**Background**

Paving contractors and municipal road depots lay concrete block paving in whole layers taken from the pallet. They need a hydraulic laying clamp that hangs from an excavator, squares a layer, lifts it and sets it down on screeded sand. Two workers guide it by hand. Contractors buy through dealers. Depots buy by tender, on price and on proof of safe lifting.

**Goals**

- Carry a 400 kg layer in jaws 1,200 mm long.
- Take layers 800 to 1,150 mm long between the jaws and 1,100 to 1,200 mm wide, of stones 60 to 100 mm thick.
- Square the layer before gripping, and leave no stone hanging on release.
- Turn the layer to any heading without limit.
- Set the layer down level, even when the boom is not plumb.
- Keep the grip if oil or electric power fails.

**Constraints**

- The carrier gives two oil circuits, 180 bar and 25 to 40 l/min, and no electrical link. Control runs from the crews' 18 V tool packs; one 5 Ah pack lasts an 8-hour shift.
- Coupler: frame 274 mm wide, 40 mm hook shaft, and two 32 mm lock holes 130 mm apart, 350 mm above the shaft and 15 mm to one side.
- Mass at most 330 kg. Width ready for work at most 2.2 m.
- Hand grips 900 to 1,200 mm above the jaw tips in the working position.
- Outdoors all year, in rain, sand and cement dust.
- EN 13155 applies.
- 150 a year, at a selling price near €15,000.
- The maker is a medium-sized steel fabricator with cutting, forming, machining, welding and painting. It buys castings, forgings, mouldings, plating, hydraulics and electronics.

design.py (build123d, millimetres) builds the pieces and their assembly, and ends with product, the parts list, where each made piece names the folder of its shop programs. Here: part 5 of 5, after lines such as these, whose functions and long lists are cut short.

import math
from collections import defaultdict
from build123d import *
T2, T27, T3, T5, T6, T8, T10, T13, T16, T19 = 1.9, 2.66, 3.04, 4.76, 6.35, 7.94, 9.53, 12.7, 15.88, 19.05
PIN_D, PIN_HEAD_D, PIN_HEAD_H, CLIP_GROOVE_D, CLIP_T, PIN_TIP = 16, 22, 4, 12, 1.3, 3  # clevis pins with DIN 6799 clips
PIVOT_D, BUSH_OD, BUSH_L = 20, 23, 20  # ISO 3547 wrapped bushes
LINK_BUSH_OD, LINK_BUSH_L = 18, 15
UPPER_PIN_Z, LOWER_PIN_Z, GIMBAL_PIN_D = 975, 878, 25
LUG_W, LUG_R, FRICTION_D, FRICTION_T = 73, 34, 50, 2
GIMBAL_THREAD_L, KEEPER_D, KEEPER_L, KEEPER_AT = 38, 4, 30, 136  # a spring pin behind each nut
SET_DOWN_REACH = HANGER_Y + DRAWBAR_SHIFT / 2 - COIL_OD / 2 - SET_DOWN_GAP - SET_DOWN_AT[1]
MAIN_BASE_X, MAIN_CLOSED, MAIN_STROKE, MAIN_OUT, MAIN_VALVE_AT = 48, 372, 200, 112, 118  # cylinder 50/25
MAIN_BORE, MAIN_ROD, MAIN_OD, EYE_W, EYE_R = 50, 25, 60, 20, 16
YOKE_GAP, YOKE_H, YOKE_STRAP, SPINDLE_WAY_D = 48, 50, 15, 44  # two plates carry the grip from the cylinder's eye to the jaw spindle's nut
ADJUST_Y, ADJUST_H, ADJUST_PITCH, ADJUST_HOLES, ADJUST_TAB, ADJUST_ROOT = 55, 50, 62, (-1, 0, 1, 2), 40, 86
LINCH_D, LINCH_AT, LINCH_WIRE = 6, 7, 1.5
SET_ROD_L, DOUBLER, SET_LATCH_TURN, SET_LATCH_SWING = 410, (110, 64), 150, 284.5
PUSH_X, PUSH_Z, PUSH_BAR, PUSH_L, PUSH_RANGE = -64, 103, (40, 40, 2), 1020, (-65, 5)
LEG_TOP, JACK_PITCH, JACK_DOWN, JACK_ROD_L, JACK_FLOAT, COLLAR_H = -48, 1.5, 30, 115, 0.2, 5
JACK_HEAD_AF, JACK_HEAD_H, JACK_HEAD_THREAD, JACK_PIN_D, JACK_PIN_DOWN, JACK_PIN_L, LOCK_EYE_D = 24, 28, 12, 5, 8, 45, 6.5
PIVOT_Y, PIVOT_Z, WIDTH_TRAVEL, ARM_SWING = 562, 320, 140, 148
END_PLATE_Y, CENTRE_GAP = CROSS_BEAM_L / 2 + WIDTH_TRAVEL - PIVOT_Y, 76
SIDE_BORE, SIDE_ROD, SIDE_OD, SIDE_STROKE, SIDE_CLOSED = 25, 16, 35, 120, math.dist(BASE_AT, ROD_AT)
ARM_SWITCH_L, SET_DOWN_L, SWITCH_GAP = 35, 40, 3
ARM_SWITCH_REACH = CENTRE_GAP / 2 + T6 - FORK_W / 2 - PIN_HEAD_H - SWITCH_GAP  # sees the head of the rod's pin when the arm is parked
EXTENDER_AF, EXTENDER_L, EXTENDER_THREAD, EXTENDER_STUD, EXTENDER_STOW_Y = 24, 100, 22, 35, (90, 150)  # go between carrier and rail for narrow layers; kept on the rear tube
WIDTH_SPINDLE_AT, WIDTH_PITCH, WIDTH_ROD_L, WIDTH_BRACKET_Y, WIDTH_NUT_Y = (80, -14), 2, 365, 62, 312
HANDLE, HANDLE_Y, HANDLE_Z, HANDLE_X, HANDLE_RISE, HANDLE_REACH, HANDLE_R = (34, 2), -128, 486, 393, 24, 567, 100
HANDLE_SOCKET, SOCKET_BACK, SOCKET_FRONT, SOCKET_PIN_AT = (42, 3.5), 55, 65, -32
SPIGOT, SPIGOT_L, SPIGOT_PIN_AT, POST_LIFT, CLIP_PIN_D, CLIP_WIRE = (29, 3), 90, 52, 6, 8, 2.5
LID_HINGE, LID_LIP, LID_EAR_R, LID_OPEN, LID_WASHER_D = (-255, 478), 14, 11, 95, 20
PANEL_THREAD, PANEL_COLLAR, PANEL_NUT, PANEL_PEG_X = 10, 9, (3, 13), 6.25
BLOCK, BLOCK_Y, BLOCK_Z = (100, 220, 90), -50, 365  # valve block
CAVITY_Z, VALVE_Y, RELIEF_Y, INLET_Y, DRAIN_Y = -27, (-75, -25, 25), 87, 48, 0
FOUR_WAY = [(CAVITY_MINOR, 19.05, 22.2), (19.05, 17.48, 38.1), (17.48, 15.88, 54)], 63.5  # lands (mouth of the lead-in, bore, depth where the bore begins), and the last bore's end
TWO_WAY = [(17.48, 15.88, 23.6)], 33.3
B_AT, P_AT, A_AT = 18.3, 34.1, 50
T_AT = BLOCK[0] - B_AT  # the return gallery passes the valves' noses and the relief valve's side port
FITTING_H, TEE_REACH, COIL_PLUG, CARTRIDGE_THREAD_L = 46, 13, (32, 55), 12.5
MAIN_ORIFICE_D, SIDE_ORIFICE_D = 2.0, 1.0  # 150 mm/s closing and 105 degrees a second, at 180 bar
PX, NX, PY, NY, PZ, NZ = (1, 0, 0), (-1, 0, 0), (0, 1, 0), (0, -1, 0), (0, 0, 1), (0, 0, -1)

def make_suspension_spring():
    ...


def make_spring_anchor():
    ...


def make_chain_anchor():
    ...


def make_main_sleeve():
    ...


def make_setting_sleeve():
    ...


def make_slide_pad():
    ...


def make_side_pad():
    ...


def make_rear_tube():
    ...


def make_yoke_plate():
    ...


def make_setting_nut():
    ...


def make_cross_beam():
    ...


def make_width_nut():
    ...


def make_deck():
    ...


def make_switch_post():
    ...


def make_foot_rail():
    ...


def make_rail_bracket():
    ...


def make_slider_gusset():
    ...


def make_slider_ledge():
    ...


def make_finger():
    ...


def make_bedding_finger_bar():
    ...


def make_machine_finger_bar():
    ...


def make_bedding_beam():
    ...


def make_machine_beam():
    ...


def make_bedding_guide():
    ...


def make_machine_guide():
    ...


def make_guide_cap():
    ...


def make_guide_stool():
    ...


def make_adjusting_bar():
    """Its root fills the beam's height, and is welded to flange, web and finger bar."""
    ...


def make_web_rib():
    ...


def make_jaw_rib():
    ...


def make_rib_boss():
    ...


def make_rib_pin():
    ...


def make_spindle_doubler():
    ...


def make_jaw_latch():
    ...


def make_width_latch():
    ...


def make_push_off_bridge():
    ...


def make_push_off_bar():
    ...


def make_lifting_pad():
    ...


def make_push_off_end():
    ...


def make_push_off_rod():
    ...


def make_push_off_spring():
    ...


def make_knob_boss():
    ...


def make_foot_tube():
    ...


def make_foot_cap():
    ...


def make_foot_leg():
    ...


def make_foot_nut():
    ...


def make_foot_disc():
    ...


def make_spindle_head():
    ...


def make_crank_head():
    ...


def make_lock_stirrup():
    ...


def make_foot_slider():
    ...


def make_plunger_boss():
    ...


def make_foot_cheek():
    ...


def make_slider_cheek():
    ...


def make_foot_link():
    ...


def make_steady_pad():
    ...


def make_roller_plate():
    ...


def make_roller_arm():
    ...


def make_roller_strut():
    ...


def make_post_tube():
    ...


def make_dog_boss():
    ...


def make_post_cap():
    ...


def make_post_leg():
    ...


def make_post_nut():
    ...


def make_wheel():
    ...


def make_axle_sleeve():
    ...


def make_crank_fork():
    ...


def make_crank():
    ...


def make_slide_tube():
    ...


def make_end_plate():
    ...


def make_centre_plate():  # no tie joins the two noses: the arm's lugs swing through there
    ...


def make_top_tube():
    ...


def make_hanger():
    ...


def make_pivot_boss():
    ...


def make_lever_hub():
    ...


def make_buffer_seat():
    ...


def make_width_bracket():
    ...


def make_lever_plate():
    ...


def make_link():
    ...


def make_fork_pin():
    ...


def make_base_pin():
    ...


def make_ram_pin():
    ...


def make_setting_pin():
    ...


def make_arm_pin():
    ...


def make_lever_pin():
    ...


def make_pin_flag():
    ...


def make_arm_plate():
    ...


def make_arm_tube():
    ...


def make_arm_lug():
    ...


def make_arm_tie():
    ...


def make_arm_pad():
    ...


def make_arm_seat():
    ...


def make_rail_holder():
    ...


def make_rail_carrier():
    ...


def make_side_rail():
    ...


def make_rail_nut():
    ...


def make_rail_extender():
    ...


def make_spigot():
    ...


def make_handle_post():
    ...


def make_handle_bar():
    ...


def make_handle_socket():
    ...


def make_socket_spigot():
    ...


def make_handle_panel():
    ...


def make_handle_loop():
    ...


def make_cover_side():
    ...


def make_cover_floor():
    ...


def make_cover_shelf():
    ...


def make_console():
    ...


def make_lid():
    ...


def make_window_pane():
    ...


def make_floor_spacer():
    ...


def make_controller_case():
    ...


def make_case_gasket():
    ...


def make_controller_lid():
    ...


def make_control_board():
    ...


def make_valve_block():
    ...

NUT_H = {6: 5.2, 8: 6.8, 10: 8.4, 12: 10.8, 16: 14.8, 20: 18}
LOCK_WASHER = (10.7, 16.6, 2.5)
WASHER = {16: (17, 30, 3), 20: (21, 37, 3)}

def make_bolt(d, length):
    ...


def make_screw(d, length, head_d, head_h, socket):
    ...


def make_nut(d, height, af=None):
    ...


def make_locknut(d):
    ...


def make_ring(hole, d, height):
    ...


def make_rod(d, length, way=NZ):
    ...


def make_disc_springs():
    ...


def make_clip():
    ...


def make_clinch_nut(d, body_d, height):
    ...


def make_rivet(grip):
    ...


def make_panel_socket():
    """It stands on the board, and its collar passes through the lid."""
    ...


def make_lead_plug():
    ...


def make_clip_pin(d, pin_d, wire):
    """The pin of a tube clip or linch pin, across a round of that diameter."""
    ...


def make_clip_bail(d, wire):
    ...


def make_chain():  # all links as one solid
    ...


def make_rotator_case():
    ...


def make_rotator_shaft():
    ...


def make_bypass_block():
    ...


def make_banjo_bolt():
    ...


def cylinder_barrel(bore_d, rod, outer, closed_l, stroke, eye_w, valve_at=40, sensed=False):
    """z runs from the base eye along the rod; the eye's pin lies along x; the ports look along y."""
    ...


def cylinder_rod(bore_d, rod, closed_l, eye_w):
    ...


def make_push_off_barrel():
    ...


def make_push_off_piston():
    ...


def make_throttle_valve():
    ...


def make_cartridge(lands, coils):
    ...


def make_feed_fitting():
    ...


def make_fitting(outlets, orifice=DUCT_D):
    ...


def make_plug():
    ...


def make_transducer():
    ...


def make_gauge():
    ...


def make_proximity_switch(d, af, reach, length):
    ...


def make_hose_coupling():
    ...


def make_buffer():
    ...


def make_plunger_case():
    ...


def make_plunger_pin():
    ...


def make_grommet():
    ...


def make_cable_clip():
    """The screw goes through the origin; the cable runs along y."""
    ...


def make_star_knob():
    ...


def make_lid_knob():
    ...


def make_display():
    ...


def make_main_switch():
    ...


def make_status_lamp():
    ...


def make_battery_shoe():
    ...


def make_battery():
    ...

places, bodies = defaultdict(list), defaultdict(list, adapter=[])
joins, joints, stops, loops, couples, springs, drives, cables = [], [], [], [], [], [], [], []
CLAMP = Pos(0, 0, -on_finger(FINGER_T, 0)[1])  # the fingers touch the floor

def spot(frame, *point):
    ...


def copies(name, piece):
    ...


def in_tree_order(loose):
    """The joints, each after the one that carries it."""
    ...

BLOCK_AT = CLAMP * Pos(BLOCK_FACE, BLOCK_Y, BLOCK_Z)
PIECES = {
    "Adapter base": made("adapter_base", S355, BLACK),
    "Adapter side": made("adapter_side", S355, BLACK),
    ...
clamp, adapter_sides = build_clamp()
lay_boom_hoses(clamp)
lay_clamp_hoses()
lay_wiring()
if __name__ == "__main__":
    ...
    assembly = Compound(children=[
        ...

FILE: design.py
        *copies("Suspension spring", make_suspension_spring()),  # Suspension spring
        *copies("Spring anchor", make_spring_anchor()),  # Spring anchor
        *copies("Chain anchor", make_chain_anchor()),  # Chain anchor
        *copies("Main sleeve", make_main_sleeve()),  # Main sleeve
        *copies("Setting sleeve", make_setting_sleeve()),  # Setting sleeve
        *copies("Slide pad", make_slide_pad()),  # Slide pad
        *copies("Side pad", make_side_pad()),  # Side pad
        *copies("Rear tube", make_rear_tube()),  # Rear tube
        *copies("Yoke plate", make_yoke_plate()),  # Yoke plate
        *copies("Setting nut", make_setting_nut()),  # Setting nut
        *copies("Cross beam", make_cross_beam()),  # Cross beam
        *copies("Width nut", make_width_nut()),  # Width nut
        *copies("Deck", make_deck()),  # Deck
        *copies("Switch post", make_switch_post()),  # Switch post
        *copies("Foot rail", make_foot_rail()),  # Foot rail
        *copies("Rail bracket", make_rail_bracket()),  # Rail bracket
        *copies("Slider gusset", make_slider_gusset()),  # Slider gusset
        *copies("Slider ledge", make_slider_ledge()),  # Slider ledge
        *copies("Finger", make_finger()),  # Finger
        *copies("Bedding finger bar", make_bedding_finger_bar()),  # Bedding finger bar
        *copies("Machine finger bar", make_machine_finger_bar()),  # Machine finger bar
        *copies("Bedding beam", make_bedding_beam()),  # Bedding beam
        *copies("Machine beam", make_machine_beam()),  # Machine beam
        *copies("Bedding guide", make_bedding_guide()),  # Bedding guide
        *copies("Machine guide", make_machine_guide()),  # Machine guide
        *copies("Guide cap", make_guide_cap()),  # Guide cap
        *copies("Guide stool", make_guide_stool()),  # Guide stool
        *copies("Adjusting bar", make_adjusting_bar()),  # Adjusting bar
        *copies("Jaw rib", make_jaw_rib()),  # Jaw rib
        *copies("Rib boss", make_rib_boss()),  # Rib boss
        *copies("Rib pin", make_rib_pin()),  # Rib pin
        *copies("Spindle doubler", make_spindle_doubler()),  # Spindle doubler
        *copies("Web rib", make_web_rib()),  # Web rib
        *copies("Jaw latch", make_jaw_latch()),  # Jaw latch
        *copies("Width latch", make_width_latch()),  # Width latch
        *copies("Push-off bridge", make_push_off_bridge()),  # Push-off bridge
        *copies("Push-off bar", make_push_off_bar()),  # Push-off bar
        *copies("Lifting pad", make_lifting_pad()),  # Lifting pad
        *copies("Push-off end", make_push_off_end()),  # Push-off end
        *copies("Push-off rod", make_push_off_rod()),  # Push-off rod
        *copies("Push-off spring", make_push_off_spring()),  # Push-off spring
        *copies("Knob boss", make_knob_boss()),  # Knob boss
        *copies("Foot tube", make_foot_tube()),  # Foot tube
        *copies("Foot cap", make_foot_cap()),  # Foot cap
        *copies("Foot leg", make_foot_leg()),  # Foot leg
        *copies("Foot nut", make_foot_nut()),  # Foot nut
        *copies("Foot disc", make_foot_disc()),  # Foot disc
        *copies("Spindle head", make_spindle_head()),  # Spindle head
        *copies("Crank head", make_crank_head()),  # Crank head
        *copies("Lock stirrup", make_lock_stirrup()),  # Lock stirrup
        *copies("Foot slider", make_foot_slider()),  # Foot slider
        *copies("Plunger boss", make_plunger_boss()),  # Plunger boss
        *copies("Foot cheek", make_foot_cheek()),  # Foot cheek
        *copies("Slider cheek", make_slider_cheek()),  # Slider cheek
        *copies("Foot link", make_foot_link()),  # Foot link
        *copies("Steady pad", make_steady_pad()),  # Steady pad
        *copies("Roller plate", make_roller_plate()),  # Roller plate
        *copies("Roller arm", make_roller_arm()),  # Roller arm
        *copies("Roller strut", make_roller_strut()),  # Roller strut
        *copies("Post tube", make_post_tube()),  # Post tube
        *copies("Dog boss", make_dog_boss()),  # Dog boss
        *copies("Post cap", make_post_cap()),  # Post cap
        *copies("Post leg", make_post_leg()),  # Post leg
        *copies("Post nut", make_post_nut()),  # Post nut
        *copies("Wheel", make_wheel()),  # Wheel
        *copies("Axle sleeve", make_axle_sleeve()),  # Axle sleeve
        *copies("Crank fork", make_crank_fork()),  # Crank fork
        *copies("Crank", make_crank()),  # Crank
        *copies("Slide tube", make_slide_tube()),  # Slide tube
        *copies("End plate", make_end_plate()),  # End plate
        *copies("Centre plate", make_centre_plate()),  # Centre plate
        *copies("Top tube", make_top_tube()),  # Top tube
        *copies("Hanger", make_hanger()),  # Hanger
        *copies("Pivot boss", make_pivot_boss()),  # Pivot boss
        *copies("Lever hub", make_lever_hub()),  # Lever hub
        *copies("Buffer seat", make_buffer_seat()),  # Buffer seat
        *copies("Width bracket", make_width_bracket()),  # Width bracket
        *copies("Lever plate", make_lever_plate()),  # Lever plate
        *copies("Link", make_link()),  # Link
        *copies("Fork pin", make_fork_pin()),  # Fork pin
        *copies("Base pin", make_base_pin()),  # Base pin
        *copies("Ram pin", make_ram_pin()),  # Ram pin
        *copies("Setting pin", make_setting_pin()),  # Setting pin
        *copies("Arm pin", make_arm_pin()),  # Arm pin
        *copies("Lever pin", make_lever_pin()),  # Lever pin
        *copies("Pin flag", make_pin_flag()),  # Pin flag
        *copies("Arm plate", make_arm_plate()),  # Arm plate
        *copies("Arm tube", make_arm_tube()),  # Arm tube
        *copies("Arm lug", make_arm_lug()),  # Arm lug
        *copies("Arm tie", make_arm_tie()),  # Arm tie
        *copies("Arm pad", make_arm_pad()),  # Arm pad
        *copies("Arm seat", make_arm_seat()),  # Arm seat
        *copies("Rail holder", make_rail_holder()),  # Rail holder
        *copies("Rail carrier", make_rail_carrier()),  # Rail carrier
        *copies("Side rail", make_side_rail()),  # Side rail
        *copies("Rail nut", make_rail_nut()),  # Rail nut
        *copies("Rail extender", make_rail_extender()),  # Rail extender
        *copies("Spigot", make_spigot()),  # Spigot
        *copies("Handle post", make_handle_post()),  # Handle post
        *copies("Handle bar", make_handle_bar()),  # Handle bar
        *copies("Handle socket", make_handle_socket()),  # Handle socket
        *copies("Socket spigot", make_socket_spigot()),  # Socket spigot
        *copies("Handle panel", make_handle_panel()),  # Handle panel
        *copies("Handle loop", make_handle_loop()),  # Handle loop
        *copies("Cover side", make_cover_side()),  # Cover side
        *copies("Cover floor", make_cover_floor()),  # Cover floor
        *copies("Cover shelf", make_cover_shelf()),  # Cover shelf
        *copies("Console", make_console()),  # Console
        *copies("Lid", make_lid()),  # Lid
        *copies("Window pane", make_window_pane()),  # Window pane
        *copies("Floor spacer", make_floor_spacer()),  # Floor spacer
        *copies("Controller case", make_controller_case()),  # Controller case
        *copies("Case gasket", make_case_gasket()),  # Case gasket
        *copies("Controller lid", make_controller_lid()),  # Controller lid
        *copies("Control board", make_control_board()),  # Control board
        *copies("Valve block", make_valve_block()),  # Valve block
        *copies("Bolt M5x8", make_bolt(5, 8)),  # Bolt M5x8
        *copies("Bolt M5x10", make_bolt(5, 10)),  # Bolt M5x10
        *copies("Bolt M6x12", make_bolt(6, 12)),  # Bolt M6x12
        *copies("Bolt M6x16", make_bolt(6, 16)),  # Bolt M6x16
        *copies("Bolt M6x25", make_bolt(6, 25)),  # Bolt M6x25
        *copies("Bolt M6x30", make_bolt(6, 30)),  # Bolt M6x30
        *copies("Bolt M6x40", make_bolt(6, 40)),  # Bolt M6x40
        *copies("Bolt M8x16", make_bolt(8, 16)),  # Bolt M8x16
        *copies("Bolt M8x35", make_bolt(8, 35)),  # Bolt M8x35
        *copies("Bolt M8x55", make_bolt(8, 55)),  # Bolt M8x55
        *copies("Bolt M10x16", make_bolt(10, 16)),  # Bolt M10x16
        *copies("Bolt M10x30", make_bolt(10, 30)),  # Bolt M10x30
        *copies("Bolt M10x35", make_bolt(10, 35)),  # Bolt M10x35
        *copies("Bolt M10x45", make_bolt(10, 45)),  # Bolt M10x45
        *copies("Bolt M12x30", make_bolt(12, 30)),  # Bolt M12x30
        *copies("Bolt M12x40", make_bolt(12, 40)),  # Bolt M12x40
        *copies("Bolt M16x40", make_bolt(16, 40)),  # Bolt M16x40
        *copies("Bolt M16x45", make_bolt(16, 45)),  # Bolt M16x45
        *copies("Bolt M16x110", make_bolt(16, 110)),  # Bolt M16x110
        *copies("Bolt M16x120", make_bolt(16, 120)),  # Bolt M16x120
        *copies("Bolt M20x120", make_bolt(20, 120)),  # Bolt M20x120
        *copies("Cap screw M8x20", make_screw(8, 20, 13, 8, 6)),  # Cap screw M8x20
        *copies("Cap screw M10x20", make_screw(10, 20, 16, 10, 8)),  # Cap screw M10x20
        *copies("Button screw M10x20", make_screw(10, 20, 17.5, 5.5, 6)),  # Button screw M10x20
        *copies("Screw M4x10", make_screw(4, 10, 8, 3.1, 2.5)),  # Screw M4x10
        *copies("Tapping screw", make_screw(2.9, 9.5, 5.5, 2.4, 1.5)),  # Tapping screw
        *copies("Long tapping screw", make_screw(2.9, 13, 5.5, 2.4, 1.5)),  # Long tapping screw
        *copies("Locknut M6", make_locknut(6)),  # Locknut M6
        *copies("Locknut M8", make_locknut(8)),  # Locknut M8
        *copies("Locknut M10", make_locknut(10)),  # Locknut M10
        *copies("Locknut M12", make_locknut(12)),  # Locknut M12
        *copies("Locknut M16", make_locknut(16)),  # Locknut M16
        *copies("Locknut M20", make_locknut(20)),  # Locknut M20
        *copies("Nut M16", make_nut(16, NUT_H[16])),  # Nut M16
        *copies("Washer M16", make_ring(*WASHER[16])),  # Washer M16
        *copies("Nut M20", make_nut(20, NUT_H[20])),  # Nut M20
        *copies("Washer M20", make_ring(*WASHER[20])),  # Washer M20
        *copies("Set screw M5x6", make_rod(5, 6)),  # Set screw M5x6
        *copies("Thin nut M10", make_nut(10, COLLAR_H)),  # Thin nut M10
        *copies("Clinch nut M6", make_clinch_nut(6, 11, 4)),  # Clinch nut M6
        *copies("Clinch nut M4", make_clinch_nut(4, 7.9, 2)),  # Clinch nut M4
        *copies("Rivet", make_rivet(T2 + 2)),  # Rivet
        *copies("Pin clip", make_clip()),  # Pin clip
        *copies("Lock pin", make_rod(JACK_PIN_D, JACK_PIN_L, PZ)),  # Lock pin
        *copies("Jack spindle", make_rod(10, JACK_ROD_L)),  # Jack spindle
        *copies("Width spindle", make_rod(16, WIDTH_ROD_L)),  # Width spindle
        *copies("Jaw spindle", make_rod(20, SET_ROD_L)),  # Jaw spindle
        *copies("Extender stud", make_rod(10, EXTENDER_STUD)),  # Extender stud
        *copies("Main switch", make_main_switch()),  # Main switch
        *copies("Large washer M16", make_ring(17, 50, 3)),  # Large washer M16
        *copies("Keeper pin", make_ring(KEEPER_D - 1.6, KEEPER_D, KEEPER_L)),  # Keeper pin
        *copies("Disc spring stack", make_disc_springs()),  # Disc spring stack
        *copies("Friction washer", make_ring(GIMBAL_PIN_D + 0.2, FRICTION_D, FRICTION_T)),  # Friction washer
        *copies("Hinge washer", make_ring(6.4, LID_WASHER_D, FRICTION_T)),  # Hinge washer
        *copies("Lock washer M10", make_ring(*LOCK_WASHER)),  # Lock washer M10
        *copies("Grommet", make_grommet()),  # Grommet
        *copies("Cable clip", make_cable_clip()),  # Cable clip
        *copies("Linch pin", make_clip_pin(PIN_D, LINCH_D, LINCH_WIRE)),  # Linch pin
        *copies("Linch bail", make_clip_bail(PIN_D, LINCH_WIRE)),  # Linch bail
        *copies("Pivot bush", make_ring(PIVOT_D, BUSH_OD, BUSH_L)),  # Pivot bush
        *copies("Link bush", make_ring(PIN_D, LINK_BUSH_OD, LINK_BUSH_L)),  # Link bush
        *copies("Post pin", make_clip_pin(HANDLE[0], CLIP_PIN_D, CLIP_WIRE)),  # Post pin
        *copies("Post bail", make_clip_bail(HANDLE[0], CLIP_WIRE)),  # Post bail
        *copies("Socket pin", make_clip_pin(HANDLE_SOCKET[0], CLIP_PIN_D, CLIP_WIRE)),  # Socket pin
        *copies("Socket bail", make_clip_bail(HANDLE_SOCKET[0], CLIP_WIRE)),  # Socket bail
        *copies("Hose coupling", make_hose_coupling()),  # Hose coupling
        *copies("Chain", make_chain()),  # Chain
        *copies("Rotator case", make_rotator_case()),  # Rotator case
        *copies("Rotator shaft", make_rotator_shaft()),  # Rotator shaft
        *copies("Bypass block", make_bypass_block()),  # Bypass block
        *copies("Banjo bolt", make_banjo_bolt()),  # Banjo bolt
        *copies("Main barrel", cylinder_barrel(MAIN_BORE, MAIN_ROD, MAIN_OD, MAIN_CLOSED, MAIN_STROKE, YOKE_GAP - 1, MAIN_VALVE_AT, sensed=True)),  # Main barrel
        *copies("Main piston", cylinder_rod(MAIN_BORE, MAIN_ROD, MAIN_CLOSED, 2 * ADJUST_Y - T8 - 1)),  # Main piston
        *copies("Side barrel", cylinder_barrel(SIDE_BORE, SIDE_ROD, SIDE_OD, SIDE_CLOSED, SIDE_STROKE, CENTRE_GAP - 1)),  # Side barrel
        *copies("Side piston", cylinder_rod(SIDE_BORE, SIDE_ROD, SIDE_CLOSED, EYE_W)),  # Side piston
        *copies("Push-off barrel", make_push_off_barrel()),  # Push-off barrel
        *copies("Push-off piston", make_push_off_piston()),  # Push-off piston
        *copies("Solenoid valve", make_cartridge(FOUR_WAY[0], 2)),  # Solenoid valve
        *copies("Seat valve", make_cartridge(FOUR_WAY[0], 2)),  # Seat valve
        *copies("Throttle valve", make_throttle_valve()),  # Throttle valve
        *copies("Relief valve", make_cartridge(TWO_WAY[0], 0)),  # Relief valve
        *copies("Inlet fitting", make_feed_fitting()),  # Inlet fitting
        *copies("Return fitting", make_feed_fitting()),  # Return fitting
        *copies("Hose fitting", make_fitting([0])),  # Hose fitting
        *copies("Orifice fitting", make_fitting([0], MAIN_ORIFICE_D)),  # Orifice fitting
        *copies("Orifice tee", make_fitting([-TEE_REACH, TEE_REACH], SIDE_ORIFICE_D)),  # Orifice tee
        *copies("Port plug", make_plug()),  # Port plug
        *copies("Pressure transducer", make_transducer()),  # Pressure transducer
        *copies("Pressure gauge", make_gauge()),  # Pressure gauge
        *copies("Arm switch", make_proximity_switch(12, 17, ARM_SWITCH_REACH, ARM_SWITCH_L)),  # Arm switch
        *copies("Set-down switch", make_proximity_switch(18, 24, SET_DOWN_REACH, SET_DOWN_L)),  # Set-down switch
        *copies("Rubber buffer", make_buffer()),  # Rubber buffer
        *copies("Plunger case", make_plunger_case()),  # Plunger case
        *copies("Plunger pin", make_plunger_pin()),  # Plunger pin
        *copies("Star knob", make_star_knob()),  # Star knob
        *copies("Lid knob", make_lid_knob()),  # Lid knob
        *copies("Display", make_display()),  # Display
        *copies("Lamp nut", make_nut(16, 5)),  # Lamp nut
        *copies("Lead plug", make_lead_plug()),  # Lead plug
        *copies("Socket nut", make_nut(PANEL_THREAD, *PANEL_NUT)),  # Socket nut
        *copies("Panel socket", make_panel_socket()),  # Panel socket
        *copies("Status lamp", make_status_lamp()),  # Status lamp
        *copies("Battery shoe", make_battery_shoe()),  # Battery shoe
        *copies("Battery", make_battery()),  # Battery
    ])
    product = {
        "name": "Electro-hydraulic paver laying clamp",
        "yearly": 150,
        "part_of": "excavator",
        "pieces": PIECES,
        "bodies": dict(bodies),
        "joins": joins,
        "joints": in_tree_order(joints),
        "stops": stops,
        "loops": loops,
        "couples": couples,
        "springs": springs,
        "drives": drives,
        # Oil: one carrier circuit turns the rotator; the other passes through its shaft and a strainer to the valve block, 180 bar, 25 to 40 l/min. Orifices set the cylinders' speeds,
        #   and the relief valve returns the rest for the few seconds that the carrier's lever is held. Letting go of that lever stops all motion; the main switch centres all three valves.
        # 18 V rail: slide pack, 5 Ah, through the battery lead, the 7 A fuse and the main switch, which cuts every coil; 3 A at most, on two 0.5 mm2 cores each way.
        #   Main, side and push-off valves: two 0.9 A coils each, one at a time, on low-side MOSFETs with flyback diodes; one three-core lead a valve.
        #   Status lamp: a seventh MOSFET, two-core lead. Arm switches (2) and set-down switch: pulled-up inputs of the processor, three-core leads.
        # 5 V rail: step-down module on the board, 0.5 A: processor, display (four-core serial lead), supply and grip pressure sensors (analogue inputs, three-core leads).
        # The grip sensor reads the oil that the main cylinder's check valve shuts in: the lamp confirms the grip and warns if it falls, and the main valve tops it up while oil flows.
        # With the coils off, the valves vent the check valves' pilots, and the check valves keep the grip. Every lead ends in an M8 plug on the controller's lid. Nothing electric crosses the rotator.
        "cables": cables,
        "order": clamp.steps,
        "stands": False,
        "mounted": adapter_sides,
        "tools": [{"on": "Cross beam-1", "at": spot(CLAMP, 70, 0, 10), "payload_kg": 400}],
        "carries": [{"on": ["Bedding finger bar-1", "Machine finger bar-1"], "newtons": 3920}],
        "show": [
            {"move": {"main clamp": -70}, "seconds": 0.7},
            {"move": {"near arm": ARM_SWING, "far arm": ARM_SWING}, "seconds": 1.4},
            {"move": {"near arm": 0, "far arm": 0, "main clamp": 40}, "seconds": 1.4},
            {"move": {"main clamp": 80}, "seconds": 0.4},
            {"move": {"rotator": 90}, "seconds": 1.0},
            {"move": {"push-off": -55}, "seconds": 0.6},
            {"move": {"main clamp": 0}, "seconds": 0.5},
            {"move": {"rotator": 0, "push-off": 0}, "seconds": 1.0},
        ],
        "spec": {"grams": 282000, "volts": 18,
                 "work": [{"drive": "main clamp", "by": "fluid", "out": "main clamp", "travel": MAIN_STROKE, "newtons": 14800, "rated": 22600},
                          {"drive": "push-off", "by": "fluid", "out": "push-off", "travel": PUSH_RANGE[1] - PUSH_RANGE[0], "newtons": 1000, "rated": 3600}],
                 "loads": [{"in": "Valve block-1", "bar": 200}, {"in": "Controller case-1", "bar": 0.1}],  # the case holds air, which the sun warms
                 "flows": [{"of": "oil", "bar": bar, "in": spot(BLOCK_AT, port, INLET_Y, BLOCK[2] / 2 + FITTING_H - 3), "out": spot(BLOCK_AT, port, VALVE_Y[0] - 15, CAVITY_Z), "bore": 3}
                           for port, bar in ((P_AT, 180), (T_AT, 20))]},
    }
